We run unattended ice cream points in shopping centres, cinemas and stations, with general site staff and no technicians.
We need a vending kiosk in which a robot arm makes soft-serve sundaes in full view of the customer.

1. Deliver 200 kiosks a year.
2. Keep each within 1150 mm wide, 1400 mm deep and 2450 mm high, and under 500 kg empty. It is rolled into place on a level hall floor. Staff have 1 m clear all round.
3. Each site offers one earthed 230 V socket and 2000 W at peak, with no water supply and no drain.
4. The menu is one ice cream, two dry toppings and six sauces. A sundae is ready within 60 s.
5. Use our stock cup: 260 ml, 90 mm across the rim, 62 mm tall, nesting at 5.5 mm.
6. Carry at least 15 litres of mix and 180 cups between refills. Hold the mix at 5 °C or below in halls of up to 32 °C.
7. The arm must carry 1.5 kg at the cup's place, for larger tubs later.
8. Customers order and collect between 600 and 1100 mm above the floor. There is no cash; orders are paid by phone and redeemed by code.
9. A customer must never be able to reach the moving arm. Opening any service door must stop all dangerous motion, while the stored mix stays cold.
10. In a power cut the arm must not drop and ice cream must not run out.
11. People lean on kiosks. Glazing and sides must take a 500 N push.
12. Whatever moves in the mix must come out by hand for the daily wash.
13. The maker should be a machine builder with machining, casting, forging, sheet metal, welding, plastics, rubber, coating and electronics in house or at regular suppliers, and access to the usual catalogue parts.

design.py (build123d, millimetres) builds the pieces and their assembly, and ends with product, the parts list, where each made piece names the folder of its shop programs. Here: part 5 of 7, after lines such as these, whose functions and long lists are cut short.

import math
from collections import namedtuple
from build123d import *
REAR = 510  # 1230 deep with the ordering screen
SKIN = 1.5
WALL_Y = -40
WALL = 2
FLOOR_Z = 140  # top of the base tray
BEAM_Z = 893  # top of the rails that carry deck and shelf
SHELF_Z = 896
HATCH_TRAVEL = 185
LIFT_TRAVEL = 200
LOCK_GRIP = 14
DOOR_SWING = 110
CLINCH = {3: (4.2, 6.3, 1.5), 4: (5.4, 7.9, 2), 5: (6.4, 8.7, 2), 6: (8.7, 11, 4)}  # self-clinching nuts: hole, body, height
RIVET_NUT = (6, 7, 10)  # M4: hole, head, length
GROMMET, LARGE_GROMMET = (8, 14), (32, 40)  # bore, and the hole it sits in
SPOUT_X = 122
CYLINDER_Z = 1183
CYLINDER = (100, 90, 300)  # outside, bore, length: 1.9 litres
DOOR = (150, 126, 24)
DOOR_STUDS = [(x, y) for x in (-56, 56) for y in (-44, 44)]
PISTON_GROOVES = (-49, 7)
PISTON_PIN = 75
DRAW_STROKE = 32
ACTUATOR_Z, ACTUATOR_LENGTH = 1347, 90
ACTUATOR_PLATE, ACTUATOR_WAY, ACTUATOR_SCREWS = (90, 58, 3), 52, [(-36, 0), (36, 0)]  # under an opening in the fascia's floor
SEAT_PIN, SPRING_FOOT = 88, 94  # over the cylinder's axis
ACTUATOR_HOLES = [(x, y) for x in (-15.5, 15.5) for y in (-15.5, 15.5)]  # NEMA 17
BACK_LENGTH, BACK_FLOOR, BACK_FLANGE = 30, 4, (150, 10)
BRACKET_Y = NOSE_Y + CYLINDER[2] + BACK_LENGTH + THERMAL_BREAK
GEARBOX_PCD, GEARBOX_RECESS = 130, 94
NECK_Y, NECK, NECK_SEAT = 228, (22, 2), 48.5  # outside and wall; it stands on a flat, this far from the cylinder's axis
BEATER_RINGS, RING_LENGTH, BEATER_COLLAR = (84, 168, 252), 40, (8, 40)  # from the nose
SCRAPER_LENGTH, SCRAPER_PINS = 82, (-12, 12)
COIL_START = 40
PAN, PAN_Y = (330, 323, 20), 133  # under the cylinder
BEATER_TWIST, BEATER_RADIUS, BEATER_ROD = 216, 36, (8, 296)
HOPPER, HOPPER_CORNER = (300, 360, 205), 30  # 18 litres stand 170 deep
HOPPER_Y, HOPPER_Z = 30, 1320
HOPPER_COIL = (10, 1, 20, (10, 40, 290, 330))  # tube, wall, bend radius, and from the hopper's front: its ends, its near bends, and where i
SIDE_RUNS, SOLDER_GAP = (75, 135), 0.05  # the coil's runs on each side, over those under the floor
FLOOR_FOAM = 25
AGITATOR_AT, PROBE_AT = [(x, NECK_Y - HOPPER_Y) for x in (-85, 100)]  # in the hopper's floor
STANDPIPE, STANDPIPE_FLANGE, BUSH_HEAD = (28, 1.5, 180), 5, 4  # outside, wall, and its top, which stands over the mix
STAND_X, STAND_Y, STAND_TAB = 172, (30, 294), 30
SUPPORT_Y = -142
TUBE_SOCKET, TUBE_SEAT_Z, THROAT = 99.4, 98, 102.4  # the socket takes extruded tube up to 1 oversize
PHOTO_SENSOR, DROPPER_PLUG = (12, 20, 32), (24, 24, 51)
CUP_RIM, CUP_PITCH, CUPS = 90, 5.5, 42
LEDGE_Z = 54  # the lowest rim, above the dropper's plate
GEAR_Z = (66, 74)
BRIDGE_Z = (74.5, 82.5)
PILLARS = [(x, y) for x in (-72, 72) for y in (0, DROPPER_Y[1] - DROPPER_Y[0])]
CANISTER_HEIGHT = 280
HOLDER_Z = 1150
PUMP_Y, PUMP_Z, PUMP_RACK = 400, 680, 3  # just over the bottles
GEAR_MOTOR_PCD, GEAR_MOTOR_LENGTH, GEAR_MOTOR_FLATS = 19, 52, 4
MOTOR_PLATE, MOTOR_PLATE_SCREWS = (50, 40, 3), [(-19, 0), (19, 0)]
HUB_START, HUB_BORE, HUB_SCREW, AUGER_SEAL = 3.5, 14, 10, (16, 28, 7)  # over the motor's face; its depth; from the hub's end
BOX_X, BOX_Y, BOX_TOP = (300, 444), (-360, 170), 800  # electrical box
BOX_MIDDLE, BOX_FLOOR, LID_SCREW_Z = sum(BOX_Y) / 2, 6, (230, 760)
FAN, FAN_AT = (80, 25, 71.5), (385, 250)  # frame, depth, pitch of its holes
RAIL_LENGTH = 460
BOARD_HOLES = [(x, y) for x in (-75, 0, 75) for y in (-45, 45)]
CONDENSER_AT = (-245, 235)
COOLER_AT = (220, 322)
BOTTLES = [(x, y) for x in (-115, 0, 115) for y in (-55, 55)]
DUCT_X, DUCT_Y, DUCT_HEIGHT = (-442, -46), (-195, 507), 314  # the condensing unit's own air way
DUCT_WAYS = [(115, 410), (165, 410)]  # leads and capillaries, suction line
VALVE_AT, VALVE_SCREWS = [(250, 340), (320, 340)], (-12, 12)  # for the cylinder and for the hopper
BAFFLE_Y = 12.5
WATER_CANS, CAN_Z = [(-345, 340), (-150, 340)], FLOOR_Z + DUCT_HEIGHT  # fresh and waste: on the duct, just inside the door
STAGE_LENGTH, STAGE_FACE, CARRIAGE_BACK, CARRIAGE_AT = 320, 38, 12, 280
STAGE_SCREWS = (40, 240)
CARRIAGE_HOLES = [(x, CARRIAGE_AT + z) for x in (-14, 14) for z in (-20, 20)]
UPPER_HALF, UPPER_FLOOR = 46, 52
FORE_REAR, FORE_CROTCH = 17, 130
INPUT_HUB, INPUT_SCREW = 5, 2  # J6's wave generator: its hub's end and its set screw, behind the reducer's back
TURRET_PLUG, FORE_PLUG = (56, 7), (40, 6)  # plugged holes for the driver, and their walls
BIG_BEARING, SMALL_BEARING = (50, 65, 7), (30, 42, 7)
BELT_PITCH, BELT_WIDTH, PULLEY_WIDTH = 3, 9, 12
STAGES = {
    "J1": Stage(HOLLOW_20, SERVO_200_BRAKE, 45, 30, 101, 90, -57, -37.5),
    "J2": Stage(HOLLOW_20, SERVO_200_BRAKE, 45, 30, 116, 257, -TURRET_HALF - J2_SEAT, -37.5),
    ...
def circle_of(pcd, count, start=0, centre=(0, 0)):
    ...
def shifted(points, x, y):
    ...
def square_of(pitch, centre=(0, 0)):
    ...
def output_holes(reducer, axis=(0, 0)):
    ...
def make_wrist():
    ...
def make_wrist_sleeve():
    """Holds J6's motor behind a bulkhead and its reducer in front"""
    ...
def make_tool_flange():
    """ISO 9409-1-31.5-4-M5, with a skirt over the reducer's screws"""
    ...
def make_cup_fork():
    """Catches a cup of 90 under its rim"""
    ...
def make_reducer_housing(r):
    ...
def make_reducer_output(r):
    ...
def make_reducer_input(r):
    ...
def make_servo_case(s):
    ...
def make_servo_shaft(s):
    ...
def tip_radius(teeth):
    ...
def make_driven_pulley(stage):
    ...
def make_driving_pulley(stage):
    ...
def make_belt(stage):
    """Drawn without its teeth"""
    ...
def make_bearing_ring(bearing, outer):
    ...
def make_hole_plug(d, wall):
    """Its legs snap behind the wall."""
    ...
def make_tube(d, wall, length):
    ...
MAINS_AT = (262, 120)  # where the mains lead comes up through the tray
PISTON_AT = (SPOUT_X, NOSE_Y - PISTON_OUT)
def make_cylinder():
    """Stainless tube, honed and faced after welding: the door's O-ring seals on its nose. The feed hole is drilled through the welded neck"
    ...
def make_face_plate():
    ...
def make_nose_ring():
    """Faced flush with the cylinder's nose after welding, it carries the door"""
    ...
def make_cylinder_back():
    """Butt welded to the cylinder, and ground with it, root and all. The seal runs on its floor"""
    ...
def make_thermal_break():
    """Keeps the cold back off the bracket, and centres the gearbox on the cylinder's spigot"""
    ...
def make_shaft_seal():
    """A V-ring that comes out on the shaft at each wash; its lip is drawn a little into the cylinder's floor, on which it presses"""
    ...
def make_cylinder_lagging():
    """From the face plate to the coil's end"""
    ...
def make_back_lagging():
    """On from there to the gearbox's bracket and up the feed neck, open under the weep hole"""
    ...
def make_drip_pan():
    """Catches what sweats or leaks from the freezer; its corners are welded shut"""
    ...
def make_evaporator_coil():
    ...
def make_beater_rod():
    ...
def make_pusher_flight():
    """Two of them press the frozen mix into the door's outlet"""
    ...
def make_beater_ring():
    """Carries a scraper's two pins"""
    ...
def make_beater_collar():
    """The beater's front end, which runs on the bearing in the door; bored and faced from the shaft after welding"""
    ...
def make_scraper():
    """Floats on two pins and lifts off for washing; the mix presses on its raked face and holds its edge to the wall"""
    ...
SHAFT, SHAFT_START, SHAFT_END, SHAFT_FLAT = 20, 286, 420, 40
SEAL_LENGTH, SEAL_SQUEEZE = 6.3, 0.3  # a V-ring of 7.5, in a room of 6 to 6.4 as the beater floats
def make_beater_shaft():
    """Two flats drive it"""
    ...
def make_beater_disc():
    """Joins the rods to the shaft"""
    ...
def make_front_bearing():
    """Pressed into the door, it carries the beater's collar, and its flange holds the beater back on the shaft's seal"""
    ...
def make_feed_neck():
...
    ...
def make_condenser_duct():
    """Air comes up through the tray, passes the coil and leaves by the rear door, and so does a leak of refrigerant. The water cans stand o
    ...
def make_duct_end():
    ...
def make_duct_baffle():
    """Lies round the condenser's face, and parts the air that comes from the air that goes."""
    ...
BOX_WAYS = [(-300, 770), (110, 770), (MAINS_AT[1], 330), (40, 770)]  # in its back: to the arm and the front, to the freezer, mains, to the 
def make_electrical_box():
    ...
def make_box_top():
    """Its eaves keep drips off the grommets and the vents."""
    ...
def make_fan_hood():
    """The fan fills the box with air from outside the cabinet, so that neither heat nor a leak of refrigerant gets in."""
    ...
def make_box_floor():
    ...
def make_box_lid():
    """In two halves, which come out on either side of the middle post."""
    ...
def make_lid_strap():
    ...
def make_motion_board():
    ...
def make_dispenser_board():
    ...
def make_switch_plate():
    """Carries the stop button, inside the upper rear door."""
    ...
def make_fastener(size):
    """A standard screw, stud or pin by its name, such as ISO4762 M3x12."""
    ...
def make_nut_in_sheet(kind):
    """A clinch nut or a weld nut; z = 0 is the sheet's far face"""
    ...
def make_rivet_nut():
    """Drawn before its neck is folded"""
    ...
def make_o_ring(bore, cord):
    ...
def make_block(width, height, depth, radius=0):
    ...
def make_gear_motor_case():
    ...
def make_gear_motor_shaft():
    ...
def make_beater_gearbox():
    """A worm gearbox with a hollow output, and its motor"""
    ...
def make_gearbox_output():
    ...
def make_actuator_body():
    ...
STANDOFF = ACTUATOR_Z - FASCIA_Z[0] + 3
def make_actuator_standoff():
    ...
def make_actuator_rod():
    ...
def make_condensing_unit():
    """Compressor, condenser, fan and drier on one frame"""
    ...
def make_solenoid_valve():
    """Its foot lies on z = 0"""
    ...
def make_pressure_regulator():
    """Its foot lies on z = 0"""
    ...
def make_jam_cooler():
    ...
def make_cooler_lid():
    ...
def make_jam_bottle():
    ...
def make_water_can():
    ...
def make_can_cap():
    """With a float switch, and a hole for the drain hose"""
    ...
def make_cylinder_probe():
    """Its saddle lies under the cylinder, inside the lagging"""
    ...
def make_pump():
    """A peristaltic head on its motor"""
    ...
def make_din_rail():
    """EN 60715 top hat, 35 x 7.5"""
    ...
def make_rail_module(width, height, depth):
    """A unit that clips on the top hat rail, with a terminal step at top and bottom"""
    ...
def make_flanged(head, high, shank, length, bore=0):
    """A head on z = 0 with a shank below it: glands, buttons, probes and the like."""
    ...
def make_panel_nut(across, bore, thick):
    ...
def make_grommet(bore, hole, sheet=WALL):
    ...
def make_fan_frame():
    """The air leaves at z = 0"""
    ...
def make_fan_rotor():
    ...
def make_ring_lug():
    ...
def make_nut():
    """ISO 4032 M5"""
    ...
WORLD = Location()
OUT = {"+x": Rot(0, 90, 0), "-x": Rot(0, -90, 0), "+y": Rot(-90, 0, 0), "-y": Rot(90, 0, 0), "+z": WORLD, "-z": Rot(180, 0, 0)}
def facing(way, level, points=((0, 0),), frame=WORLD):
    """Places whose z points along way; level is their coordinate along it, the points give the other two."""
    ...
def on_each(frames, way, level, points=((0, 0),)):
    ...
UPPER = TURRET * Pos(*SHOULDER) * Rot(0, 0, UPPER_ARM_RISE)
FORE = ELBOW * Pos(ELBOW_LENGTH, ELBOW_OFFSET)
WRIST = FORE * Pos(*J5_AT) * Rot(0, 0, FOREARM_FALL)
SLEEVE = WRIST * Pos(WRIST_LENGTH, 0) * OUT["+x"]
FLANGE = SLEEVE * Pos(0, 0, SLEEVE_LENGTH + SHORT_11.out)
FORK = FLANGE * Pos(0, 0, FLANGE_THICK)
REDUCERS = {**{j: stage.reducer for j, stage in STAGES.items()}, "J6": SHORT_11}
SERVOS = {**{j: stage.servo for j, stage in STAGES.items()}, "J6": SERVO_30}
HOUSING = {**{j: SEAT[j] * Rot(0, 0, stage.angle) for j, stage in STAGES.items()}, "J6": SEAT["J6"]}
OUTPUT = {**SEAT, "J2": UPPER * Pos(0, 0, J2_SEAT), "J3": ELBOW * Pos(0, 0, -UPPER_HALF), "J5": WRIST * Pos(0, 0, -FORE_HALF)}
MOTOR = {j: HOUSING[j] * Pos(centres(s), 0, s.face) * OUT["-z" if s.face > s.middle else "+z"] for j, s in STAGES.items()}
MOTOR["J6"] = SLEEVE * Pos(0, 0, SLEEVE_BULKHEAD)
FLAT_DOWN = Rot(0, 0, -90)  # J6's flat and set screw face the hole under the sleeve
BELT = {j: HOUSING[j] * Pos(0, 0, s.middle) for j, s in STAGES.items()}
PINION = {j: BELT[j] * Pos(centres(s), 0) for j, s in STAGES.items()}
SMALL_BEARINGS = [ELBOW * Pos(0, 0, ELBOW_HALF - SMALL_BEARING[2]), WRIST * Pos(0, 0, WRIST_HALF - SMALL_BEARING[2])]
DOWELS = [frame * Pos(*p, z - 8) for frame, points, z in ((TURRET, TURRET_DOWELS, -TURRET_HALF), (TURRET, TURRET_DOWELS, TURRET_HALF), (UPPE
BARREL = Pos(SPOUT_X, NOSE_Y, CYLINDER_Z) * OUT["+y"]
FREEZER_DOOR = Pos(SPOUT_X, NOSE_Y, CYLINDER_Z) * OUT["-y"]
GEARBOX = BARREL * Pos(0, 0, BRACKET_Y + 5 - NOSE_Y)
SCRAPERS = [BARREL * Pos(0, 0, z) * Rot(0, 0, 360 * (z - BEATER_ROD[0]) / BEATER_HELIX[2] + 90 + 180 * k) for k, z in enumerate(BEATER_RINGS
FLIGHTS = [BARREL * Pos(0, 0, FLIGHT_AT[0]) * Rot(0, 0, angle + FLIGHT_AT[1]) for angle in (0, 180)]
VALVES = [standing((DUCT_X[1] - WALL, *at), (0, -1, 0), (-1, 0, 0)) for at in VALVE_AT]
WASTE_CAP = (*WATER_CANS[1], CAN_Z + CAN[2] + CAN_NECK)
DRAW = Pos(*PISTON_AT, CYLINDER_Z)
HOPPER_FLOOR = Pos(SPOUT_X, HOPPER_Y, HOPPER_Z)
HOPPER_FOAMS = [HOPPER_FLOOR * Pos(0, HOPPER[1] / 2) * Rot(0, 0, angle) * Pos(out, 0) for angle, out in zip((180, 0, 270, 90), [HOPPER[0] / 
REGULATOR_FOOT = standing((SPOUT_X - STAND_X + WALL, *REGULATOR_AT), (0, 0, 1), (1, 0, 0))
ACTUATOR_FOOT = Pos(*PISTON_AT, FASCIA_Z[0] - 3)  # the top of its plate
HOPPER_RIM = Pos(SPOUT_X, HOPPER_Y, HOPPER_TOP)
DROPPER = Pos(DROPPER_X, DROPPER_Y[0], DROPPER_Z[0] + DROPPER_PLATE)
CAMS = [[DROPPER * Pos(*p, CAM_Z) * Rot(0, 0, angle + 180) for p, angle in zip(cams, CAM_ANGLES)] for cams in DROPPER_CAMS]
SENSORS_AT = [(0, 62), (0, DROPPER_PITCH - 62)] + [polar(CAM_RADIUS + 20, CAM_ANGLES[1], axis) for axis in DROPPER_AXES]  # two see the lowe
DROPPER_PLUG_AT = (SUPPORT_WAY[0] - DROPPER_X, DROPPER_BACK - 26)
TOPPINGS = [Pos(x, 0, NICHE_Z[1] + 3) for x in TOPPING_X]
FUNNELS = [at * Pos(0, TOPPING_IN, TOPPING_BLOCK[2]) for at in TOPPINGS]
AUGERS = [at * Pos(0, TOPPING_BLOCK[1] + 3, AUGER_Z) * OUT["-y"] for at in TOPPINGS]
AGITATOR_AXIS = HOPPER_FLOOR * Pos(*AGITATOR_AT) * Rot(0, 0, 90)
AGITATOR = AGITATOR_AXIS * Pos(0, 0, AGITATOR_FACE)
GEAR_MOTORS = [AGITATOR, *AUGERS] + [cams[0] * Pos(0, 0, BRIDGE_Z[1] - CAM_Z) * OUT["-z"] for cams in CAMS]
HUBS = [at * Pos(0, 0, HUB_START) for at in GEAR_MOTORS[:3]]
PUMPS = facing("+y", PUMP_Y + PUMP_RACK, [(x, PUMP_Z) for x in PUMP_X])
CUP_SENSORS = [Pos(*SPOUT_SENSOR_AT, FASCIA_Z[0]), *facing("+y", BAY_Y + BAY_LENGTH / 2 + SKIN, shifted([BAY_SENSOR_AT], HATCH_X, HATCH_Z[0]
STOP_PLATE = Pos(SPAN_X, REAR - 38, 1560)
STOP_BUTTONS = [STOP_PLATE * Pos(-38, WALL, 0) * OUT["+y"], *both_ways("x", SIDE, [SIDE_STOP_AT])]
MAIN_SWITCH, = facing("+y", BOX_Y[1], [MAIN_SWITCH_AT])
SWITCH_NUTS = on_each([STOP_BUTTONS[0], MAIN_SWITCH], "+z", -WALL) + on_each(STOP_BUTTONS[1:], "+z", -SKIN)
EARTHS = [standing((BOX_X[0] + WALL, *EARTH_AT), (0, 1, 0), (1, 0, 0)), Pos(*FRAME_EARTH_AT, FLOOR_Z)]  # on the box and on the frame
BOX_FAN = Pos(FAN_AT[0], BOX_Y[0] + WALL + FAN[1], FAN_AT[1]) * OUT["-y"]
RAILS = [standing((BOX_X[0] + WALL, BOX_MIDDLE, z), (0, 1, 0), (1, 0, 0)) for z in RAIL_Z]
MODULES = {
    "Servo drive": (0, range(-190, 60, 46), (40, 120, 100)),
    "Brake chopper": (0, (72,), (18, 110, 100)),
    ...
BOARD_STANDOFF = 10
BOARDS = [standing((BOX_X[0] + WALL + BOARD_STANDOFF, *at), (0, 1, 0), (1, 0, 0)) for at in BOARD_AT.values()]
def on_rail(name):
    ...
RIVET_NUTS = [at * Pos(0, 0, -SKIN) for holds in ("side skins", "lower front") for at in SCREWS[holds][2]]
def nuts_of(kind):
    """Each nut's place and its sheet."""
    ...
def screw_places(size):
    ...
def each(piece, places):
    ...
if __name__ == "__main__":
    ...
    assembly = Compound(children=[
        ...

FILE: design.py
        FORE * Pos(FORE_CROTCH, 0) * OUT["+x"] * make_hole_plug(*FORE_PLUG),  # Forearm plug-1
        WRIST * make_wrist(),  # Wrist-1
        SLEEVE * make_wrist_sleeve(),  # Wrist sleeve-1
        FLANGE * make_tool_flange(),  # Tool flange-1
        FORK * make_cup_fork(),  # Cup fork-1
        *each(make_fastener("ISO2338 6x16"), DOWELS),  # Dowel
        UPPER * Pos(0, 0, UPPER_HALF - BIG_BEARING[2]) * make_bearing_ring(BIG_BEARING, False),  # Shoulder inner ring-1
        UPPER * Pos(0, 0, UPPER_HALF - BIG_BEARING[2]) * make_bearing_ring(BIG_BEARING, True),  # Shoulder outer ring-1
        *each(make_bearing_ring(SMALL_BEARING, False), SMALL_BEARINGS),  # Inner ring
        *each(make_bearing_ring(SMALL_BEARING, True), SMALL_BEARINGS),  # Outer ring
        # arm: drives
        HOUSING["J1"] * make_reducer_housing(REDUCERS["J1"]),  # J1 reducer-1
        OUTPUT["J1"] * make_reducer_output(REDUCERS["J1"]),  # J1 reducer output-1
        HOUSING["J1"] * make_reducer_input(REDUCERS["J1"]),  # J1 wave generator-1
        MOTOR["J1"] * make_servo_case(SERVOS["J1"]),  # J1 motor-1
        MOTOR["J1"] * make_servo_shaft(SERVOS["J1"]),  # J1 rotor-1
        BELT["J1"] * make_driven_pulley(STAGES["J1"]),  # J1 pulley-1
        PINION["J1"] * make_driving_pulley(STAGES["J1"]),  # J1 pinion-1
        BELT["J1"] * make_belt(STAGES["J1"]),  # J1 belt-1
        HOUSING["J2"] * make_reducer_housing(REDUCERS["J2"]),  # J2 reducer-1
        OUTPUT["J2"] * make_reducer_output(REDUCERS["J2"]),  # J2 reducer output-1
        HOUSING["J2"] * make_reducer_input(REDUCERS["J2"]),  # J2 wave generator-1
        MOTOR["J2"] * make_servo_case(SERVOS["J2"]),  # J2 motor-1
        MOTOR["J2"] * make_servo_shaft(SERVOS["J2"]),  # J2 rotor-1
        BELT["J2"] * make_driven_pulley(STAGES["J2"]),  # J2 pulley-1
        PINION["J2"] * make_driving_pulley(STAGES["J2"]),  # J2 pinion-1
        BELT["J2"] * make_belt(STAGES["J2"]),  # J2 belt-1
        HOUSING["J3"] * make_reducer_housing(REDUCERS["J3"]),  # J3 reducer-1
        OUTPUT["J3"] * make_reducer_output(REDUCERS["J3"]),  # J3 reducer output-1
        HOUSING["J3"] * make_reducer_input(REDUCERS["J3"]),  # J3 wave generator-1
        MOTOR["J3"] * make_servo_case(SERVOS["J3"]),  # J3 motor-1
        MOTOR["J3"] * make_servo_shaft(SERVOS["J3"]),  # J3 rotor-1
        BELT["J3"] * make_driven_pulley(STAGES["J3"]),  # J3 pulley-1
        PINION["J3"] * make_driving_pulley(STAGES["J3"]),  # J3 pinion-1
        BELT["J3"] * make_belt(STAGES["J3"]),  # J3 belt-1
        HOUSING["J4"] * make_reducer_housing(REDUCERS["J4"]),  # J4 reducer-1
        OUTPUT["J4"] * make_reducer_output(REDUCERS["J4"]),  # J4 reducer output-1
        HOUSING["J4"] * make_reducer_input(REDUCERS["J4"]),  # J4 wave generator-1
        MOTOR["J4"] * make_servo_case(SERVOS["J4"]),  # J4 motor-1
        MOTOR["J4"] * make_servo_shaft(SERVOS["J4"]),  # J4 rotor-1
        BELT["J4"] * make_driven_pulley(STAGES["J4"]),  # J4 pulley-1
        PINION["J4"] * make_driving_pulley(STAGES["J4"]),  # J4 pinion-1
        BELT["J4"] * make_belt(STAGES["J4"]),  # J4 belt-1
        HOUSING["J5"] * make_reducer_housing(REDUCERS["J5"]),  # J5 reducer-1
        OUTPUT["J5"] * make_reducer_output(REDUCERS["J5"]),  # J5 reducer output-1
        HOUSING["J5"] * make_reducer_input(REDUCERS["J5"]),  # J5 wave generator-1
        MOTOR["J5"] * make_servo_case(SERVOS["J5"]),  # J5 motor-1
        MOTOR["J5"] * make_servo_shaft(SERVOS["J5"]),  # J5 rotor-1
        BELT["J5"] * make_driven_pulley(STAGES["J5"]),  # J5 pulley-1
        PINION["J5"] * make_driving_pulley(STAGES["J5"]),  # J5 pinion-1
        BELT["J5"] * make_belt(STAGES["J5"]),  # J5 belt-1
        HOUSING["J6"] * make_reducer_housing(REDUCERS["J6"]),  # J6 reducer-1
        OUTPUT["J6"] * make_reducer_output(REDUCERS["J6"]),  # J6 reducer output-1
        HOUSING["J6"] * FLAT_DOWN * make_reducer_input(REDUCERS["J6"]),  # J6 wave generator-1
        MOTOR["J6"] * make_servo_case(SERVOS["J6"]),  # J6 motor-1
        MOTOR["J6"] * FLAT_DOWN * make_servo_shaft(SERVOS["J6"]),  # J6 rotor-1
        # freezer
        BARREL * make_cylinder(),  # Cylinder-1
        Pos(SPOUT_X, WALL_Y + WALL, CYLINDER_Z) * make_face_plate(),  # Face plate-1
        BARREL * make_nose_ring(),  # Nose ring-1
        BARREL * Pos(0, 0, CYLINDER[2]) * make_cylinder_back(),  # Cylinder back-1
        BARREL * Pos(0, 0, CYLINDER[2] + BACK_LENGTH) * make_thermal_break(),  # Thermal break-1
        BARREL * Pos(0, 0, COIL_START) * make_evaporator_coil(),  # Evaporator coil-1
        BARREL * make_cylinder_lagging(),  # Cylinder lagging-1
        BARREL * make_back_lagging(),  # Back lagging-1
        BARREL * make_cylinder_probe(),  # Cylinder probe-1
        Pos(SPOUT_X, PAN_Y, SHELF_Z) * make_drip_pan(),  # Drip pan-1
        BARREL * Pos(0, 0, CYLINDER[2] + BACK_FLOOR + SEAL_SQUEEZE - SEAL_LENGTH) * make_shaft_seal(),  # Shaft seal-1
        Pos(SPOUT_X, NECK_Y, CYLINDER_Z + NECK_SEAT) * make_feed_neck(),  # Feed neck-1
        Pos(SPOUT_X, NECK_Y, HOPPER_Z + SKIN) * make_feed_tube(),  # Feed tube-1
        *each(make_freezer_stand(), [Pos(SPOUT_X, sum(STAND_Y) / 2, SHELF_Z) * Rot(0, 0, angle) for angle in (0, 180)]),  # Freezer stand
        HOPPER_FLOOR * make_hopper_trough(),  # Hopper trough-1
        *each(make_hopper_end(), [Pos(SPOUT_X, HOPPER_Y + y, HOPPER_Z) for y in (-SKIN, HOPPER[1])]),  # Hopper end
        HOPPER_FLOOR * Pos(0, 0, -HOPPER_COIL[0] / 2 - SOLDER_GAP) * make_hopper_coil(),  # Hopper coil-1
        *each(make_hopper_foam(), HOPPER_FOAMS[:2]),  # Hopper foam
        *each(make_hopper_end_foam(), HOPPER_FOAMS[2:]),  # Hopper end foam
        HOPPER_FLOOR * make_hopper_floor_foam(),  # Hopper floor foam-1
        HOPPER_FLOOR * make_hopper_rear_foam(),  # Hopper rear foam-1
        REGULATOR_FOOT * make_pressure_regulator(),  # Pressure regulator-1
        HOPPER_RIM * make_hopper_lid(),  # Hopper lid-1
        HOPPER_RIM * Pos(0, 0, SKIN) * make_lid_foam(),  # Lid foam-1
        HOPPER_FLOOR * Pos(*PROBE_AT, SKIN) * make_flanged(16, 14, 8, 30),  # Mix probe-1
        HOPPER_FLOOR * Pos(*PROBE_AT) * make_panel_nut(13, 8, 4),  # Probe nut-1
        AGITATOR_AXIS * Pos(0, 0, -FLOOR_FOAM) * make_standpipe(),  # Standpipe-1
        AGITATOR * Pos(0, 0, MOTOR_PLATE[2]) * make_standpipe_flange(),  # Standpipe flange-1
        AGITATOR_AXIS * Pos(0, 0, STANDPIPE[2]) * make_standpipe_bush(),  # Standpipe bush-1
        AGITATOR * make_auger_plate(),  # Agitator plate-1
        HUBS[0] * make_agitator_shaft(),  # Agitator shaft-1
        AGITATOR_AXIS * make_agitator_paddle(),  # Agitator paddle-1
        BARREL * make_beater_shaft(),  # Beater shaft-1
        BARREL * Pos(0, 0, SHAFT_START + 2) * make_beater_disc(),  # Beater disc-1
        *each(make_beater_rod(), [BARREL * Pos(0, 0, BEATER_ROD[0]) * Rot(0, 0, angle) for angle in (0, 180)]),  # Beater rod
        *each(make_beater_ring(), SCRAPERS),  # Beater ring
        *each(make_scraper(), SCRAPERS),  # Scraper
        *each(make_fastener("ISO2338 6x16"), on_each(SCRAPERS, "+x", 26, [(0, z) for z in SCRAPER_PINS])),  # Scraper pin
        BARREL * Pos(0, 0, BEATER_COLLAR[0]) * make_beater_collar(),  # Beater collar-1
        *each(make_pusher_flight(), FLIGHTS),  # Pusher flight
        BARREL * make_front_bearing(),  # Front bearing-1
        Pos(SPOUT_X, BRACKET_Y, SHELF_Z) * make_gearbox_bracket(),  # Gearbox bracket-1
        GEARBOX * make_beater_gearbox(),  # Beater motor-1
        GEARBOX * make_gearbox_output(),  # Beater motor output-1
        FREEZER_DOOR * make_freezer_door(),  # Freezer door-1
        FREEZER_DOOR * Pos(0, 0, 1.15) * make_o_ring(92, 3),  # Door O-ring-1
        *each(make_hand_nut(), [FREEZER_DOOR * Pos(x, y, DOOR[2]) * Rot(0, 0, 180 * (x > 0)) for x, y in DOOR_STUDS]),  # Hand nut
        DRAW * make_draw_piston(),  # Draw piston-1
        *each(make_o_ring(20, 2.5), [DRAW * Pos(0, 0, z) for z in PISTON_GROOVES]),  # Piston O-ring
        *each(make_fastener("ISO2338 4x20"), facing("+x", -10, [(0, PISTON_PIN), (0, SEAT_PIN)], DRAW)),  # Piston pin
        DRAW * Pos(0, 0, -DOOR[1] / 2) * make_spout(),  # Spout-1
        Pos(*PISTON_AT, ACTUATOR_Z) * make_actuator_body(),  # Draw actuator-1
        Pos(*PISTON_AT, ACTUATOR_Z) * make_actuator_rod(),  # Draw actuator rod-1
        *each(make_actuator_standoff(), facing("+z", 0, ACTUATOR_HOLES, ACTUATOR_FOOT)),  # Actuator spacer
        ACTUATOR_FOOT * Pos(0, 0, -ACTUATOR_PLATE[2]) * make_actuator_plate(),  # Actuator plate-1
        DRAW * Pos(0, 0, SPRING_FOOT) * make_spring_seat(),  # Spring seat-1
        DRAW * Pos(0, 0, SPRING_FOOT) * make_draw_spring(),  # Draw spring-1
        Pos(*CONDENSER_AT, FLOOR_Z) * make_condensing_unit(),  # Condensing unit-1
        *each(make_solenoid_valve(), VALVES),  # Solenoid valve
        Pos(0, 0, FLOOR_Z) * make_condenser_duct(),  # Condenser duct-1
        Pos(0, DUCT_Y[0], FLOOR_Z) * make_duct_end(),  # Duct end-1
        Pos(0, BAFFLE_Y, FLOOR_Z) * make_duct_baffle(),  # Duct baffle-1
        # cup droppers
        WORLD * make_dropper_support(),  # Dropper support-1
        DROPPER * make_dropper_plate(),  # Dropper plate-1
        DROPPER * make_dropper_shell(),  # Dropper shell-1
        Pos(0, SUPPORT_Y) * make_dropper_back(),  # Dropper back-1
        DROPPER * Pos(0, 0, DROPPER_HEIGHT - SKIN) * make_dropper_lid(),  # Dropper lid-1
        DROPPER * Pos(0, 0, BRIDGE_Z[0]) * make_dropper_bridge(),  # Dropper bridge-1
        *each(make_dropper_spacer(), facing("+z", 0, PILLARS, DROPPER)),  # Dropper spacer
        *each(make_cup_throat(), facing("+z", 0, DROPPER_AXES, DROPPER)),  # Cup throat
        *each(make_cup_tube(), facing("+z", TUBE_SEAT_Z, DROPPER_AXES, DROPPER)),  # Cup tube
        *each(make_block(*PHOTO_SENSOR), facing("+z", 0, SENSORS_AT, DROPPER) + CUP_SENSORS),  # Photo sensor
        DROPPER * Pos(*DROPPER_PLUG_AT) * make_block(*DROPPER_PLUG),  # Dropper connector-1
        *each(make_dropper_ring(), [DROPPER * Pos(*at, GEAR_Z[0]) * Rot(0, 0, CAM_ANGLES[0]) for at in DROPPER_AXES]),  # Dropper ring
        *each(make_cam_post(), facing("+z", 0, CAM_POSTS, DROPPER)),  # Cam post
        *each(make_dropper_cam(), CAMS[0] + CAMS[1]),  # Dropper cam
        *each(make_cup(), facing("+z", LEDGE_Z, DROPPER_AXES, DROPPER)),  # Cup
        *each(make_cup_stack(), facing("+z", LEDGE_Z + CUP_PITCH, DROPPER_AXES, DROPPER)),  # Cup stack
        *each(make_gear_motor_case(), GEAR_MOTORS),  # Gear motor
        *each(make_gear_motor_shaft(), GEAR_MOTORS),  # Gear motor shaft
        # toppings and water
        *each(make_topping_block(), TOPPINGS),  # Topping block
        *each(make_auger_plate(), AUGERS),  # Auger plate
        *each(make_motor_hub(), HUBS[1:]),  # Motor hub
        *each(make_tube(AUGER_SEAL[1], (AUGER_SEAL[1] - AUGER_SEAL[0]) / 2, AUGER_SEAL[2]), on_each(AUGERS, "+z", MOTOR_PLATE[2])),  # Auger seal
        *each(make_auger_coil(), on_each(AUGERS, "+z", 18)),  # Auger coil
        *each(make_topping_funnel(), FUNNELS),  # Topping funnel
        Pos(0, 0, HOLDER_Z) * make_canister_holder(),  # Canister holder-1
        *each(make_canister(), on_each(FUNNELS, "+z", 42)),  # Canister
        *each(make_canister_lid(), on_each(FUNNELS, "+z", 42 + CANISTER_HEIGHT)),  # Canister lid
        Pos(0, PUMP_Y, BEAM_Z) * make_pump_rack(),  # Pump rack-1
        *each(make_pump(), PUMPS),  # Pump
        Pos(*COOLER_AT, FLOOR_Z) * make_jam_cooler(),  # Jam cooler-1
        Pos(*COOLER_AT, FLOOR_Z + 360) * make_cooler_lid(),  # Jam cooler lid-1
        *each(make_jam_bottle(), facing("+z", FLOOR_Z + 90, shifted(BOTTLES, *COOLER_AT))),  # Jam bottle
        *each(make_water_can(), facing("+z", CAN_Z, WATER_CANS)),  # Water can
        Pos(*WASTE_CAP) * make_can_cap(),  # Can cap-1
        # electrics
        WORLD * make_electrical_box(),  # Electrical box-1
        Pos(0, 0, BOX_TOP) * make_box_top(),  # Box top-1
        Pos(0, 0, FLOOR_Z) * make_box_floor(),  # Box floor-1
        *each(make_box_lid(), [Pos(BOX_X[1], y) for y in (0, BOX_Y[1] - BOX_MIDDLE)]),  # Box lid
        Pos(BOX_X[1], 0) * make_lid_strap(),  # Lid strap-1

        BOX_FAN * make_fan_frame(),  # Fan-1
        BOX_FAN * make_fan_rotor(),  # Fan rotor-1
        Pos(FAN_AT[0], BOX_Y[0], FLOOR_Z) * make_fan_hood(),  # Fan hood-1
        *each(make_din_rail(), RAILS),  # Mounting rail
        *each(make_rail_module(*MODULES["Servo drive"][2]), on_rail("Servo drive")),  # Servo drive
        *each(make_rail_module(*MODULES["Brake chopper"][2]), on_rail("Brake chopper")),  # Brake chopper
        *each(make_rail_module(*MODULES["Stepper driver"][2]), on_rail("Stepper driver")),  # Stepper driver
        *each(make_rail_module(*MODULES["Arm supply"][2]), on_rail("Arm supply")),  # Arm supply
        *each(make_rail_module(*MODULES["Control supply"][2]), on_rail("Control supply")),  # Control supply
        *each(make_rail_module(*MODULES["Inverter"][2]), on_rail("Inverter")),  # Inverter
        *each(make_rail_module(*MODULES["Computer"][2]), on_rail("Computer")),  # Computer
        *each(make_rail_module(*MODULES["Router"][2]), on_rail("Router")),  # Router
        *each(make_rail_module(*MODULES["Amplifier"][2]), on_rail("Amplifier")),  # Amplifier
        *each(make_rail_module(*MODULES["Safety relay"][2]), on_rail("Safety relay")),  # Safety relay
        *each(make_rail_module(*MODULES["Contactor"][2]), on_rail("Contactor")),  # Contactor
        *each(make_rail_module(*MODULES["Breaker"][2]), on_rail("Breaker")),  # Breaker
        *each(make_rail_module(*MODULES["Mains filter"][2]), on_rail("Mains filter")),  # Mains filter
        *each(make_rail_module(*MODULES["Residual current device"][2]), on_rail("Residual current device")),  # Residual current device
        *each(make_rail_module(*MODULES["Terminal block"][2]), on_rail("Terminal block")),  # Terminal block
        *each(make_rail_module(*MODULES["Electronic breaker"][2]), on_rail("Electronic breaker")),  # Electronic breaker
        *each(make_rail_module(*MODULES["Input module"][2]), on_rail("Input module")),  # Input module
        BOARDS[0] * make_motion_board(),  # Motion board-1
        BOARDS[1] * make_dispenser_board(),  # Dispenser board-1
        *each(make_tube(6, 1.4, BOARD_STANDOFF), on_each(BOARDS, "+z", -BOARD_STANDOFF, BOARD_HOLES)),  # Board spacer
        STOP_PLATE * make_switch_plate(),  # Switch plate-1
        *each(make_flanged(40, 22, 22, 45), STOP_BUTTONS),  # Stop button
        MAIN_SWITCH * make_flanged(34, 26, 22, 45),  # Main switch-1
        *each(make_panel_nut(28, 22, 5), SWITCH_NUTS),  # Switch nut
        *each(make_tube(10, 2.35, 1), EARTHS),  # Earth lock washer
        *each(make_ring_lug(), on_each(EARTHS, "+z", 1)),  # Earth lug
        *each(make_nut(), on_each(EARTHS, "+z", 2)),  # Earth nut
        *each(make_grommet(*LARGE_GROMMET), facing("-x", BOX_X[0], BOX_WAYS) + facing("+x", DUCT_X[1], DUCT_WAYS)),  # Large grommet
        Pos(*MAINS_AT, FLOOR_Z) * make_flanged(26, 24, 20, 9, 10),  # Mains gland-1
        Pos(MAINS_AT[0], REAR - 60, 18) * OUT["+y"] * make_flanged(36, 16, 30, 30),  # Mains plug-1
        # nuts and screws
        *each(make_rivet_nut(), RIVET_NUTS),  # Rivet nut
        *each(make_nut_in_sheet("Clinch nut M3"), [at for at, _ in nuts_of("Clinch nut M3")]),  # Clinch nut M3
        *each(make_nut_in_sheet("Clinch nut M4"), [at for at, _ in nuts_of("Clinch nut M4")]),  # Clinch nut M4
        *each(make_nut_in_sheet("Clinch nut M5"), [at for at, _ in nuts_of("Clinch nut M5")]),  # Clinch nut M5
        *each(make_nut_in_sheet("Clinch nut M6"), [at for at, _ in nuts_of("Clinch nut M6")]),  # Clinch nut M6
        *each(make_nut_in_sheet("Weld nut M8"), [at for at, _ in nuts_of("Weld nut M8")]),  # Weld nut M8
        *each(make_fastener("ISO10642 M3x8, stainless"), screw_places("ISO10642 M3x8, stainless")),  # Countersunk screw M3x8, stainless
        *each(make_fastener("ISO10642 M3x12"), screw_places("ISO10642 M3x12")),  # Countersunk screw M3x12
        *each(make_fastener("ISO10642 M4x12"), screw_places("ISO10642 M4x12")),  # Countersunk screw M4x12
        *each(make_fastener("ISO10642 M4x16"), screw_places("ISO10642 M4x16")),  # Countersunk screw M4x16
        *each(make_fastener("ISO4026 M3x4, thread lock"), screw_places("ISO4026 M3x4, thread lock")),  # Set screw M3x4, thread lock
        *each(make_fastener("ISO4026 M3x6, stainless, thread lock"), screw_places("ISO4026 M3x6, stainless, thread lock")),  # Set screw M3x6, stainless, thread lock
        *each(make_fastener("ISO4762 M3x8"), screw_places("ISO4762 M3x8")),  # Cap screw M3x8
        *each(make_fastener("ISO4762 M3x8, stainless"), screw_places("ISO4762 M3x8, stainless")),  # Cap screw M3x8, stainless
        *each(make_fastener("ISO4762 M3x10, thread lock"), screw_places("ISO4762 M3x10, thread lock")),  # Cap screw M3x10, thread lock
        *each(make_fastener("ISO4762 M3x12, thread lock"), screw_places("ISO4762 M3x12, thread lock")),  # Cap screw M3x12, thread lock
        *each(make_fastener("ISO4762 M3x16"), screw_places("ISO4762 M3x16")),  # Cap screw M3x16
        *each(make_fastener("ISO4762 M3x16, stainless"), screw_places("ISO4762 M3x16, stainless")),  # Cap screw M3x16, stainless
        *each(make_fastener("ISO4762 M3x16, thread lock"), screw_places("ISO4762 M3x16, thread lock")),  # Cap screw M3x16, thread lock
        *each(make_fastener("ISO4762 M3x30, thread lock"), screw_places("ISO4762 M3x30, thread lock")),  # Cap screw M3x30, thread lock
        *each(make_fastener("ISO4762 M4x8, stainless"), screw_places("ISO4762 M4x8, stainless")),  # Cap screw M4x8, stainless
        *each(make_fastener("ISO4762 M4x10, thread lock"), screw_places("ISO4762 M4x10, thread lock")),  # Cap screw M4x10, thread lock
        *each(make_fastener("ISO4762 M4x12"), screw_places("ISO4762 M4x12")),  # Cap screw M4x12
        *each(make_fastener("ISO4762 M4x12, thread lock"), screw_places("ISO4762 M4x12, thread lock")),  # Cap screw M4x12, thread lock
        *each(make_fastener("ISO4762 M4x16, thread lock"), screw_places("ISO4762 M4x16, thread lock")),  # Cap screw M4x16, thread lock
        *each(make_fastener("ISO4762 M4x30"), screw_places("ISO4762 M4x30")),  # Cap screw M4x30
        *each(make_fastener("ISO4762 M4x90"), screw_places("ISO4762 M4x90")),  # Cap screw M4x90
        *each(make_fastener("ISO4762 M5x8"), screw_places("ISO4762 M5x8")),  # Cap screw M5x8
        *each(make_fastener("ISO4762 M5x8, thread lock"), screw_places("ISO4762 M5x8, thread lock")),  # Cap screw M5x8, thread lock
        *each(make_fastener("ISO4762 M5x12"), screw_places("ISO4762 M5x12")),  # Cap screw M5x12
        *each(make_fastener("ISO4762 M5x16"), screw_places("ISO4762 M5x16")),  # Cap screw M5x16
        *each(make_fastener("ISO4762 M5x20, thread lock"), screw_places("ISO4762 M5x20, thread lock")),  # Cap screw M5x20, thread lock
        *each(make_fastener("ISO4762 M5x30, thread lock"), screw_places("ISO4762 M5x30, thread lock")),  # Cap screw M5x30, thread lock
        *each(make_fastener("ISO4762 M5x50, thread lock"), screw_places("ISO4762 M5x50, thread lock")),  # Cap screw M5x50, thread lock
        *each(make_fastener("ISO4762 M5x60, thread lock"), screw_places("ISO4762 M5x60, thread lock")),  # Cap screw M5x60, thread lock
        *each(make_fastener("ISO4762 M6x12"), screw_places("ISO4762 M6x12")),  # Cap screw M6x12
        *each(make_fastener("ISO4762 M6x12, thread lock"), screw_places("ISO4762 M6x12, thread lock")),  # Cap screw M6x12, thread lock
        *each(make_fastener("ISO4762 M6x30, thread lock"), screw_places("ISO4762 M6x30, thread lock")),  # Cap screw M6x30, thread lock
        *each(make_fastener("ISO4762 M6x80"), screw_places("ISO4762 M6x80")),  # Cap screw M6x80
        *each(make_fastener("ISO4762 M8x16, thread lock"), screw_places("ISO4762 M8x16, thread lock")),  # Cap screw M8x16, thread lock
        *each(make_fastener("ISO4762 M8x20"), screw_places("ISO4762 M8x20")),  # Cap screw M8x20
        *each(make_fastener("ISO4762 M8x20, thread lock"), screw_places("ISO4762 M8x20, thread lock")),  # Cap screw M8x20, thread lock
        *each(make_fastener("ISO4762 M8x35, stainless, thread lock"), screw_places("ISO4762 M8x35, stainless, thread lock")),  # Cap screw M8x35, stainless, thread lock
        *each(make_fastener("ISO7380 M4x6, stainless, thread lock"), screw_places("ISO7380 M4x6, stainless, thread lock")),  # Button screw M4x6, stainless, thread lock
        *each(make_fastener("ISO7380 M4x8"), screw_places("ISO7380 M4x8")),  # Button screw M4x8
        *each(make_fastener("ISO7380 M4x10"), screw_places("ISO7380 M4x10")),  # Button screw M4x10
        *each(make_fastener("ISO7380 M4x12"), screw_places("ISO7380 M4x12")),  # Button screw M4x12
        *each(make_fastener("ISO7380 M6x12"), screw_places("ISO7380 M6x12")),  # Button screw M6x12
        *each(make_fastener("ROD M8x55, stainless"), screw_places("ROD M8x55, stainless")),  # Stud M8x55, stainless
    ])

    # ============================================================ what each piece is
    WHITE, GREY, BLUE, BLACK = "#f2f2f6 paint", "#d3d3dc paint", "#2a35d8 paint", "#22222a paint"
    STEEL, SHEET, STAINLESS, ALLOY = "mild steel S235", "steel DC01", "stainless steel 304", "aluminium 6061-T6"

    def made(material, finish, *names):
        return {name: {"folder": name.lower().replace(" ", "_"), "material": material, "finish": finish} for name in names}

    def bought(what, finish, grams, material="steel", threads=(), **more):
        return {"bought": what, "finish": finish, "material": material, "grams": grams, **({"threads": list(threads)} if threads else {}), **more}

    def tapped(d, start, end, points=((0, 0),), axis="z", male=False, pitch=None):
        k, pitch = "xyz".index(axis), pitch or {3: 0.5, 4: 0.7, 5: 0.8, 8: 1.25}[d]
        return [{"male": male, "d": d, "pitch": pitch, "from": [*p[:k], start, *p[k:]], "to": [*p[:k], end, *p[k:]]} for p in points]

    def joint_units(j, reducer_name, reducer_grams, motor_name, motor_grams):
        r, s = REDUCERS[j], SERVOS[j]
        reducer_name, motor_name = "strain wave reducer, " + reducer_name, f"servo motor {s.frame} frame, 48 V {motor_name}, 3000 rpm rated, 6000 at most, safe multi-turn absolute encoder"
        input_threads = (tapped(3, -r.reach, 5 - r.reach, circle_of(r.in_pcd, 3)) if r.bore else () if j in STAGES
                         else tapped(3, r.in_d / 2, s.shaft / 2, [(0, -r.depth - INPUT_SCREW)], "x"))
        units = {
            f"{j} reducer": bought(reducer_name, "steel", reducer_grams[0]),
            f"{j} reducer output": bought(reducer_name, "steel", reducer_grams[1], threads=tapped(r.out_m, r.out, r.out - 2 * r.out_m - 0.5, output_holes(r))),
            f"{j} wave generator": bought(reducer_name, "steel", reducer_grams[2], threads=input_threads),
            f"{j} motor": bought(motor_name, BLACK, motor_grams[0], "aluminium", tapped(s.m, 0, -8, circle_of(s.pcd, s.screws, 45))),
            f"{j} rotor": bought(motor_name, "steel", motor_grams[1]),
        }
        if j in STAGES:
            stage = STAGES[j]
            for name, teeth, bore, set_screw in (("pulley", stage.driven, r.bore or r.in_d, not r.bore), ("pinion", stage.driving, s.shaft, True)):
                flanges = "two flanges" if name == "pinion" else "no flanges"
                units[f"{j} {name}"] = bought(f"timing pulley HTD 3M, {teeth} teeth, 9 wide, {flanges}, bore {bore}", "aluminium", teeth**2 // 55, "aluminium",
                                              tapped(3, tip_radius(teeth), bore / 2, axis="x") if set_screw else ())
            units[f"{j} belt"] = bought(f"timing belt round-tooth 3 mm, 9 wide, endless, {BELT_PITCH * stage.belt} long, {stage.belt} teeth", "black rubber", 7, "rubber")
        return units

    STAGE_THREADS = tapped(5, 0, -12, [(0, z) for z in STAGE_SCREWS], "y")
    CARRIAGE_THREADS = tapped(4, -STAGE_FACE, 9 - STAGE_FACE, CARRIAGE_HOLES, "y")
    LIFT_UNIT, HATCH_UNIT = (f"linear actuator, rail and lead screw with stepper motor 24 V 2 A, 150 N, stroke {travel}" for travel in (LIFT_TRAVEL, HATCH_TRAVEL))
    DRAW_UNIT = f"linear actuator, captive ball screw of lead 5 that runs back under 40 N, with stepper motor 24 V 2 A, 400 N, stroke {DRAW_STROKE}"
    GEAR_MOTOR = "gear motor 25 mm, 24 V 6 W, 60 rpm, 0.6 N m, shaft 6 with two flats, with encoder and plug"
    BEATER_UNIT = "worm gear motor 230 V 550 W, 140 rpm, 30 N m, hollow shaft 20"
    AD_UNIT, PANEL_UNIT = "display 27 inch, 24 V 40 W, VESA 100", "touch panel 8 inch, 24 V 8 W"
    ORDER_UNIT = "touch screen 13.3 inch with code reader, 24 V 15 W, VESA 75"
    HINGE, LOCK = f"weld-on stop hinge 60, stops at {DOOR_SWING} degrees", "cam lock 19 x 14, cam 30, 2 keys, keyed alike"
    FAN_UNIT = f"axial fan {FAN[0]} x {FAN[0]} x {FAN[1]}, ribbed frame, 24 V 2.4 W, 64 m3/h"
    COOLER = "thermoelectric cooler 20 litres, 24 V 60 W, with thermostat"

    PIECES = {
        **made(STEEL, GREY, "Base tray", "Castor stool", "Tall post", "Front post", "Lift post", "Hatch post", "Cross rail", "Front side rail", "Rear side rail",
               "Front rail", "Deck bearer", "Arm leg", "Arm plate", "Shelf", "Gearbox bracket", "Box floor", "Screen bracket", "Backing plate", "Door stile"),
        **made(STEEL, BLACK, "Window strip", "Head tube", "Side door stile", "Side door rail"),
        **{f"{door} {part}": {"folder": folder, "material": STEEL, "finish": finish}
           for door, finish in (("Side door", BLACK), ("Cup door", WHITE)) for part, folder in (("spacer", "jamb_spacer"), ("jamb", "door_jamb"))},
        **made(SHEET, WHITE, "Rear wall", "Fascia front", "Fascia band", "Fascia floor", "Roof sheet", "Dropper support", "Dropper shell", "Dropper back", "Dropper lid", "Sign angle"),
        **made(SHEET, GREY, "Rear gable", "Door catch", "Lower front", "Left skin", "Right skin", "Cup door", "Lower rear door", "Upper rear door", "Service panel",
               "Electrical box", "Box top", "Box lid", "Lid strap", "Switch plate", "Pump rack", "Condenser duct", "Duct end", "Duct baffle", "Fan hood", "Cleaning cover"),
        **made(SHEET, BLACK, "Side door frame"),
        **made(SHEET, "#45435a paint", "Dark plate"),
        **made(STAINLESS, WHITE, "Deck", "Drip tray", "Apron", "Sill stop"),
        **made(STAINLESS, BLUE, "Niche wall"),
        **made(STEEL, BLUE, "Dropper plate"),
        **made(STAINLESS, "chrome", "Sill rail", "Head rail"),
        **made(STAINLESS, STAINLESS, "Niche roof", "Jam nozzle", "Drip grille", "Bay half", "Beater disc", "Lift platform", "Cup fork", "J4 bracket", "J1 motor plate", "Cylinder", "Face plate",
               "Cylinder back", "Feed neck", "Feed tube", "Freezer stand", "Hopper trough", "Hopper end", "Hopper lid", "Agitator paddle", "Beater shaft",
               "Beater rod", "Beater ring", "Motor hub", "Auger plate", "Auger coil", "Plinth spacer", "Dropper spacer", "Cam post", "Niche floor", "Drain spigot", "Canister holder",
               "Bay back", "Bay lip", "Lift arm", "Nose ring", "Drip pan", "Pusher flight", "Beater collar", "Standpipe", "Standpipe flange", "Agitator shaft", "Actuator plate", "Spring seat"),
        "Agitator plate": {"folder": "auger_plate", "material": STAINLESS, "finish": STAINLESS},
        **made("spring steel", "zinc steel", "Draw spring"),
        **made("phenolic laminate", "#6b4423 plastic", "Thermal break"),
        **made("copper", "copper", "Evaporator coil", "Hopper coil"),
        **made("aluminium A356", WHITE, "Arm base"),
        **made(ALLOY, WHITE, "Collar", "Turret body", "Turret drive cheek", "Turret cable cheek", "Upper arm drive half", "Upper arm cable half", "Elbow", "Elbow lid",
               "Forearm", "Forearm cheek", "Wrist", "Wrist sleeve"),
        **made(ALLOY, "aluminium", "Base top", "Tool flange", "Hand nut", "Dropper bridge", "Cup throat"),
        **made("ABS", "#e4e4ee plastic", "Turret belt cover", "Turret cable cover", "Upper arm belt cover", "Upper arm cable cover", "Forearm cover"),
        **made("acetal (POM)", "white plastic", "J1 sleeve", "J4 sleeve", "Scraper", "Front bearing", "Draw piston", "Spout", "Dropper ring", "Dropper cam", "Topping block", "Canister lid",
               "Standpipe bush"),
        **made("ABS", "#d3d3dc plastic", "Roof cap", "Plinth"),
        **made("ABS", "black plastic", "Spill tray"),
        **made("acrylic", "clear", "Window", "Side door pane", "Freezer door", "Cup tube", "Topping funnel", "Canister"),
        **made("acrylic", "#2a2fd0 plastic", "Stripe diffuser", "Hatch surround", "Hatch sill"),
        **made("acrylic", "#1f1c48 plastic", "Hatch"),
        **made("acrylic", "#16161c plastic", "Door bezel"),
        **made("acrylic", "#f4f4f4 plastic", "Sign sundae"),
        **made("acrylic", "#2cbdf2 plastic", "Sign splash"),
        **made("foam", "black foam", "Side door seal", "Hopper foam", "Hopper end foam", "Hopper floor foam", "Hopper rear foam", "Lid foam", "Cleaning pad"),
        "Cup door seal": {"folder": "side_door_seal", "material": "foam", "finish": "white foam"},
        **made("FR4", "green", "Motion board", "Dispenser board"),
        **joint_units("J1", "size 20, hollow shaft, 50 to 1, 25 N m", (980, 280, 75), "200 W, 0.64 N m, with 24 V brake", (930, 370)),
        **joint_units("J2", "size 20, high torque, hollow shaft, 100 to 1, 52 N m", (980, 280, 75), "200 W, 0.64 N m, with 24 V brake", (930, 370)),
        **joint_units("J3", "size 17, high torque, short, 50 to 1, 21 N m", (440, 205, 16), "150 W, 0.48 N m, with 24 V brake", (600, 190)),
        **joint_units("J4", "size 14, hollow shaft, 50 to 1, 5.4 N m", (510, 150, 52), "50 W, 0.16 N m, with 24 V brake", (410, 120)),
        **joint_units("J5", "size 14, short, 50 to 1, 5.4 N m", (225, 115, 8), "50 W, 0.16 N m, with 24 V brake", (410, 120)),
        **joint_units("J6", "size 11, short, 50 to 1, 3.5 N m", (175, 60, 9), "30 W, 0.095 N m", (140, 22)),
        "Shoulder inner ring": bought("thin section ball bearing 6810-2RS, 50 x 65 x 7", "steel", 24),
        "Shoulder outer ring": bought("thin section ball bearing 6810-2RS, 50 x 65 x 7", "steel", 28),
        "Inner ring": bought("thin section ball bearing 6806-2RS, 30 x 42 x 7", "steel", 12),
        "Outer ring": bought("thin section ball bearing 6806-2RS, 30 x 42 x 7", "steel", 14),
        "Turret plug": bought("hole plug 56, for a wall of 7", "white plastic", 6, "PA6"),
        "Forearm plug": bought("hole plug 40, for a wall of 6", "white plastic", 3, "PA6"),
        "Harness connector": bought("keyed heavy-duty connector, size 16 B, 72 poles, 10 A, with its plug", GREY, 480, "aluminium"),
        "J1 spacer": bought("aluminium spacer 10 x 5.2 x 35", "aluminium", 5, "aluminium"),
        "Actuator spacer": bought(f"hexagon spacer M3 x {STANDOFF}, male and female, stainless", STAINLESS, 15, STAINLESS, tapped(3, 0, 8) + tapped(3, STANDOFF, STANDOFF + 6, male=True)),
        "Board spacer": bought("aluminium spacer 6 x 3.2 x 10", "aluminium", 1, "aluminium"),
        "Dowel": {"bought": "ISO2338 6x16"},
        "Piston pin": {"bought": "ISO2338 4x20", "material": STAINLESS, "finish": STAINLESS},
        "Scraper pin": {"bought": "ISO2338 6x16", "material": STAINLESS, "finish": STAINLESS},
        "Door O-ring": {"bought": "ORING 92x3", "material": "silicone", "finish": "#b05048 rubber"},
        "Piston O-ring": {"bought": "ORING 20x2.5", "material": "silicone", "finish": "white rubber"},
        "Castor": bought("levelling castor 95 high, 250 kg", "#d8d8d8 paint", 1100, "aluminium"),
        "Hinge fixed leaf": bought(HINGE, GREY, 35),
        "Hinge moving leaf": bought(HINGE, GREY, 30),
        "Lock barrel": bought(LOCK, "chrome", 18, "zinc", tapped(19, -SKIN, 0.2 - LOCK_GRIP, male=True, pitch=1)),
        "Lock plug": bought(LOCK, "chrome", 14, "zinc"),
        "Lock cam": bought(LOCK, "zinc steel", 9),
        "Lock nut": bought("panel nut M19 x 1", "zinc steel", 4, threads=tapped(19, 0, -3, pitch=1)),
        "Door switch": bought("coded proximity safety switch, two channels, 24 V", "white plastic", 30, "PBT-GF30"),
        "Door magnet": bought("coded magnet for the safety switch", "white plastic", 20, "PBT-GF30"),
        "Light curtain": bought("safety light curtain 180 long, resolution 14, sender or receiver, 24 V 2 W", BLACK, 60, "aluminium"),
        "Safety edge": bought("pressure-sensitive safety edge, 147 long, 24 V, trips at 20 N", "black rubber", 45, "rubber EPDM"),
        "Photo sensor": bought("photoelectric sensor, diffuse with background suppression, 24 V, PNP", "black plastic", 12, "PBT-GF30"),
        "End switch": bought("inductive proximity switch 8 x 8 x 20, 24 V, PNP, range 3", "black plastic", 5, "PBT-GF30"),
        "Dropper connector": bought("plug and socket, 14 poles, 24 V 3 A", "white plastic", 20, "PA6"),
        "Fan": bought(FAN_UNIT, "black plastic", 50, "PBT-GF30"),
        "Fan rotor": bought(FAN_UNIT, "black plastic", 30, "PBT-GF30"),
        "Ad screen": bought(AD_UNIT, "black plastic", 5500, "ABS", tapped(4, 0, 8, square_of(100))),
        "Ad screen glass": bought(AD_UNIT, "#72c0dc plastic", 1500, "glass"),
        "Control panel": bought(PANEL_UNIT, "#22222e plastic", 520, "ABS"),
        "Control panel glass": bought(PANEL_UNIT, "#3c4478 plastic", 40, "glass"),
        "Ordering screen": bought(ORDER_UNIT, "#22aef0 paint", 1400, "aluminium", tapped(4, 0, 8, square_of(75))),
        "Ordering screen bezel": bought(ORDER_UNIT, "black plastic", 130, "glass"),
        "Ordering screen glass": bought(ORDER_UNIT, "#b9c3c8 plastic", 380, "glass"),
        "Camera": bought("miniature camera, USB 5 V 1 W", "white plastic", 12, "ABS"),
        "Loudspeaker": bought("speaker 50 mm, 8 ohm 3 W", "black plastic", 45),
        "Light strip": bought("LED strip in aluminium channel, 24 V 8 W, 700 long", "white plastic", 110, "aluminium"),
        "Hatch light": bought("flexible LED strip 5 x 5 in silicone, 24 V 3 W, 590 long, its lead potted in its back", "#2a55f0 plastic", 18, "silicone"),
        "Grommet": bought("rubber grommet 8 x 14 x 2", "black rubber", 1, "rubber"),
        "Ceiling grommet": bought("rubber grommet 8 x 14 x 2, white", "white rubber", 1, "rubber"),
        "Dropper grommet": bought("rubber grommet 8 x 14 x 3", "black rubber", 1, "rubber"),
        "Blind grommet": bought("blind rubber grommet 14 x 2, white", "white rubber", 1, "rubber"),
        "Edge guard": bought("rubber edge profile for 3 mm sheet, 335 long", "black rubber", 10, "rubber"),
        "Large grommet": bought("rubber grommet 32 x 40 x 2", "black rubber", 5, "rubber"),
        "Plinth washer": bought("large washer 6.4 x 18 x 1.6", "zinc steel", 3),
        "Earth lock washer": bought("toothed lock washer 5.3 x 10, for the earth stud", "zinc steel", 0.4),
        "Earth lug": bought("crimp ring lug 5.3, for the earth wire", "zinc steel", 2, "copper"),
        "Earth nut": {"bought": "ISO4032 M5"},
        "Lift stage": bought(LIFT_UNIT, "aluminium", 1250, "aluminium", STAGE_THREADS),
        "Lift carriage": bought(LIFT_UNIT, "aluminium", 130, "aluminium", CARRIAGE_THREADS),
        "Hatch stage": bought(HATCH_UNIT, "aluminium", 1250, "aluminium", STAGE_THREADS),
        "Hatch carriage": bought(HATCH_UNIT, "aluminium", 130, "aluminium", CARRIAGE_THREADS),
        "Draw actuator": bought(DRAW_UNIT, BLACK, 560, "aluminium", tapped(3, 0, 9, ACTUATOR_HOLES)),
        "Draw actuator rod": bought(DRAW_UNIT, STAINLESS, 45, STAINLESS),
        "Gear motor": bought(GEAR_MOTOR, "zinc steel", 95, threads=tapped(3, 0, -7, circle_of(GEAR_MOTOR_PCD, 2, 90))),
        "Gear motor shaft": bought(GEAR_MOTOR, STAINLESS, 6, STAINLESS),
        "Beater motor": bought(BEATER_UNIT, "#3a66a8 paint", 11500, "aluminium", tapped(8, 0, 10, circle_of(GEARBOX_PCD, 4, 45))),
        "Beater motor output": bought(BEATER_UNIT, "steel", 330),
        "Shaft seal": bought("V-ring 20, food grade", "black rubber", 2, "rubber FKM"),
        "Auger seal": bought("radial lip seal 16 x 28 x 7, rubber covered, food grade", "black rubber", 4, "rubber FKM"),
        "Cylinder lagging": bought("closed-cell lagging tape, 19 thick", "black foam", 150, "foam"),
        "Back lagging": bought("closed-cell lagging tape, 19 thick", "black foam", 90, "foam"),
        "Mix probe": bought("low level and temperature probe M8, with its seal, 24 V", STAINLESS, 28, STAINLESS, tapped(8, 0, -12, male=True)),
        "Probe nut": bought("panel nut M8, stainless", STAINLESS, 3, STAINLESS, tapped(8, 0, -4)),
        "Cylinder probe": bought("NTC temperature probe 10 k, with a saddle for tube 100, 5 V", "copper", 3.5, "copper"),
        "Solenoid valve": bought("refrigerant solenoid valve for R290, normally shut, encapsulated coil 24 V 8 W", "brass", 300, "brass", tapped(4, 0, 9, [(u, 0) for u in VALVE_SCREWS])),
        "Pressure regulator": bought("evaporator pressure regulator for R290, set to 3.4 bar (-2 C), with its foot", "brass", 420, "brass", tapped(4, 0, 8, [(u, 0) for u in VALVE_SCREWS])),
        "Condensing unit": bought("condensing unit R290, 230 V 750 W, with fan, drier and pressure cut-out", BLACK, 24000),
        "Cup": bought("cup, 260 ml, 90 mouth", "#e8e8f4 plastic", 8, "PP"),
        "Cup stack": bought("stack of cups, 260 ml, 90 mouth", "#e8e8f4 plastic", 332, "PP", prop=True),
        "Pump": bought("peristaltic pump 24 V 6 W, 2 ml/s, 2 bar", "white plastic", 120, "ABS"),
        "Jam cooler": bought(COOLER, "white plastic", 5200, "PP"),
        "Jam cooler lid": bought(COOLER, "white plastic", 500, "PP"),
        "Jam bottle": bought("bottle 1.5 litres", "#e8e8e0 plastic", 90, "HDPE"),
        "Water can": bought("canister 12 litres", "#e8e8e0 plastic", 480, "HDPE"),
        "Can cap": bought("canister cap with float switch, 24 V", "black plastic", 40, "PP"),
        "Mounting rail": bought(f"top hat rail 35 x 7.5, {RAIL_LENGTH} long", "zinc steel", 160),
        "Servo drive": bought("servo drive 48 V, 8 A, 20 A peak, with 24 V logic supply, RS-485, brake output, safe torque off, safe stop 1, and safe limits of speed and position", "black plastic", 400, "aluminium"),
        "Brake chopper": bought("brake chopper with resistor for a 48 V bus, clamps at 54 V, 10 A peak", "black plastic", 200, "aluminium"),
        "Stepper driver": bought("stepper driver 24 V 3 A", "black plastic", 200, "aluminium"),
        "Arm supply": bought("power supply 230 V to 48 V 20 A, 960 W", "aluminium", 2400, "aluminium"),
        "Control supply": bought("power supply 230 V to 24 V 20 A, 480 W", "aluminium", 1500, "aluminium"),
        "Inverter": bought("frequency inverter 230 V 750 W, with safe torque off and a running contact", "grey plastic", 900, "PC"),
        "Computer": bought("industrial computer 24 V 30 W, with RS-232 and RS-485 ports", BLACK, 1100, "aluminium"),
        "Router": bought("4G router 24 V 5 W", BLACK, 300, "aluminium"),
        "Amplifier": bought("audio amplifier 24 V 5 W", "grey plastic", 90, "PC"),
        "Safety relay": bought("safety relay 24 V, two channels, 6 A, with instant and delayed contacts, feedback loop and signal contact", "yellow plastic", 180, "PC"),
        "Contactor": bought("contactor 25 A, four poles and a mirror contact, coil 24 V", "grey plastic", 330, "PC"),
        "Breaker": bought("circuit breaker 230 V 10 A", "white plastic", 110, "PC"),
        "Electronic breaker": bought("electronic circuit breaker 24 V, eight channels, each set from 1 to 6 A", "grey plastic", 200, "PC"),
        "Input module": bought("input module 24 V 1 W, eight PNP inputs, RS-485", "grey plastic", 90, "PC"),
        "Mains filter": bought("mains filter 230 V 16 A", "aluminium", 350, "aluminium"),
        "Residual current device": bought("residual current device 230 V 25 A, 30 mA", "white plastic", 210, "PC"),
        "Terminal block": bought("terminal block with earth bar, 230 V 32 A", "grey plastic", 140, "PA6"),
        "Stop button": bought("emergency stop button 22 mm, two contacts, 24 V 6 A", "red plastic", 60, "PC", tapped(22, 0, -14, male=True, pitch=1)),
        "Main switch": bought("rotary main switch 22 mm, double pole, 230 V 20 A", "red plastic", 70, "PC", tapped(22, 0, -14, male=True, pitch=1)),
        "Switch nut": bought("panel nut M22 x 1", "black plastic", 2, "PA6", tapped(22, 0, -5, pitch=1)),
        "Mains plug": bought("earthed mains plug 230 V 16 A, moulded on its lead", "black plastic", 40, "PVC"),
        "Mains gland": bought("cable gland M20 with strain relief", "grey plastic", 12, "PA6", tapped(20, 0, -9, male=True, pitch=1.5)),
        "Rivet nut": bought("blind rivet nut M4, countersunk head, sheet 0.5-3, steel", "zinc steel", 1.1, threads=tapped(4, 4.5 - RIVET_NUT[2], -RIVET_NUT[2])),
        "Weld nut M8": bought("weld nut DIN 929 M8, unplated", GREY, 5, threads=tapped(8, 0, 6.5)),
        **{f"Clinch nut M{d}": {"bought": f"CLINCH M{d}"} for d in CLINCH},
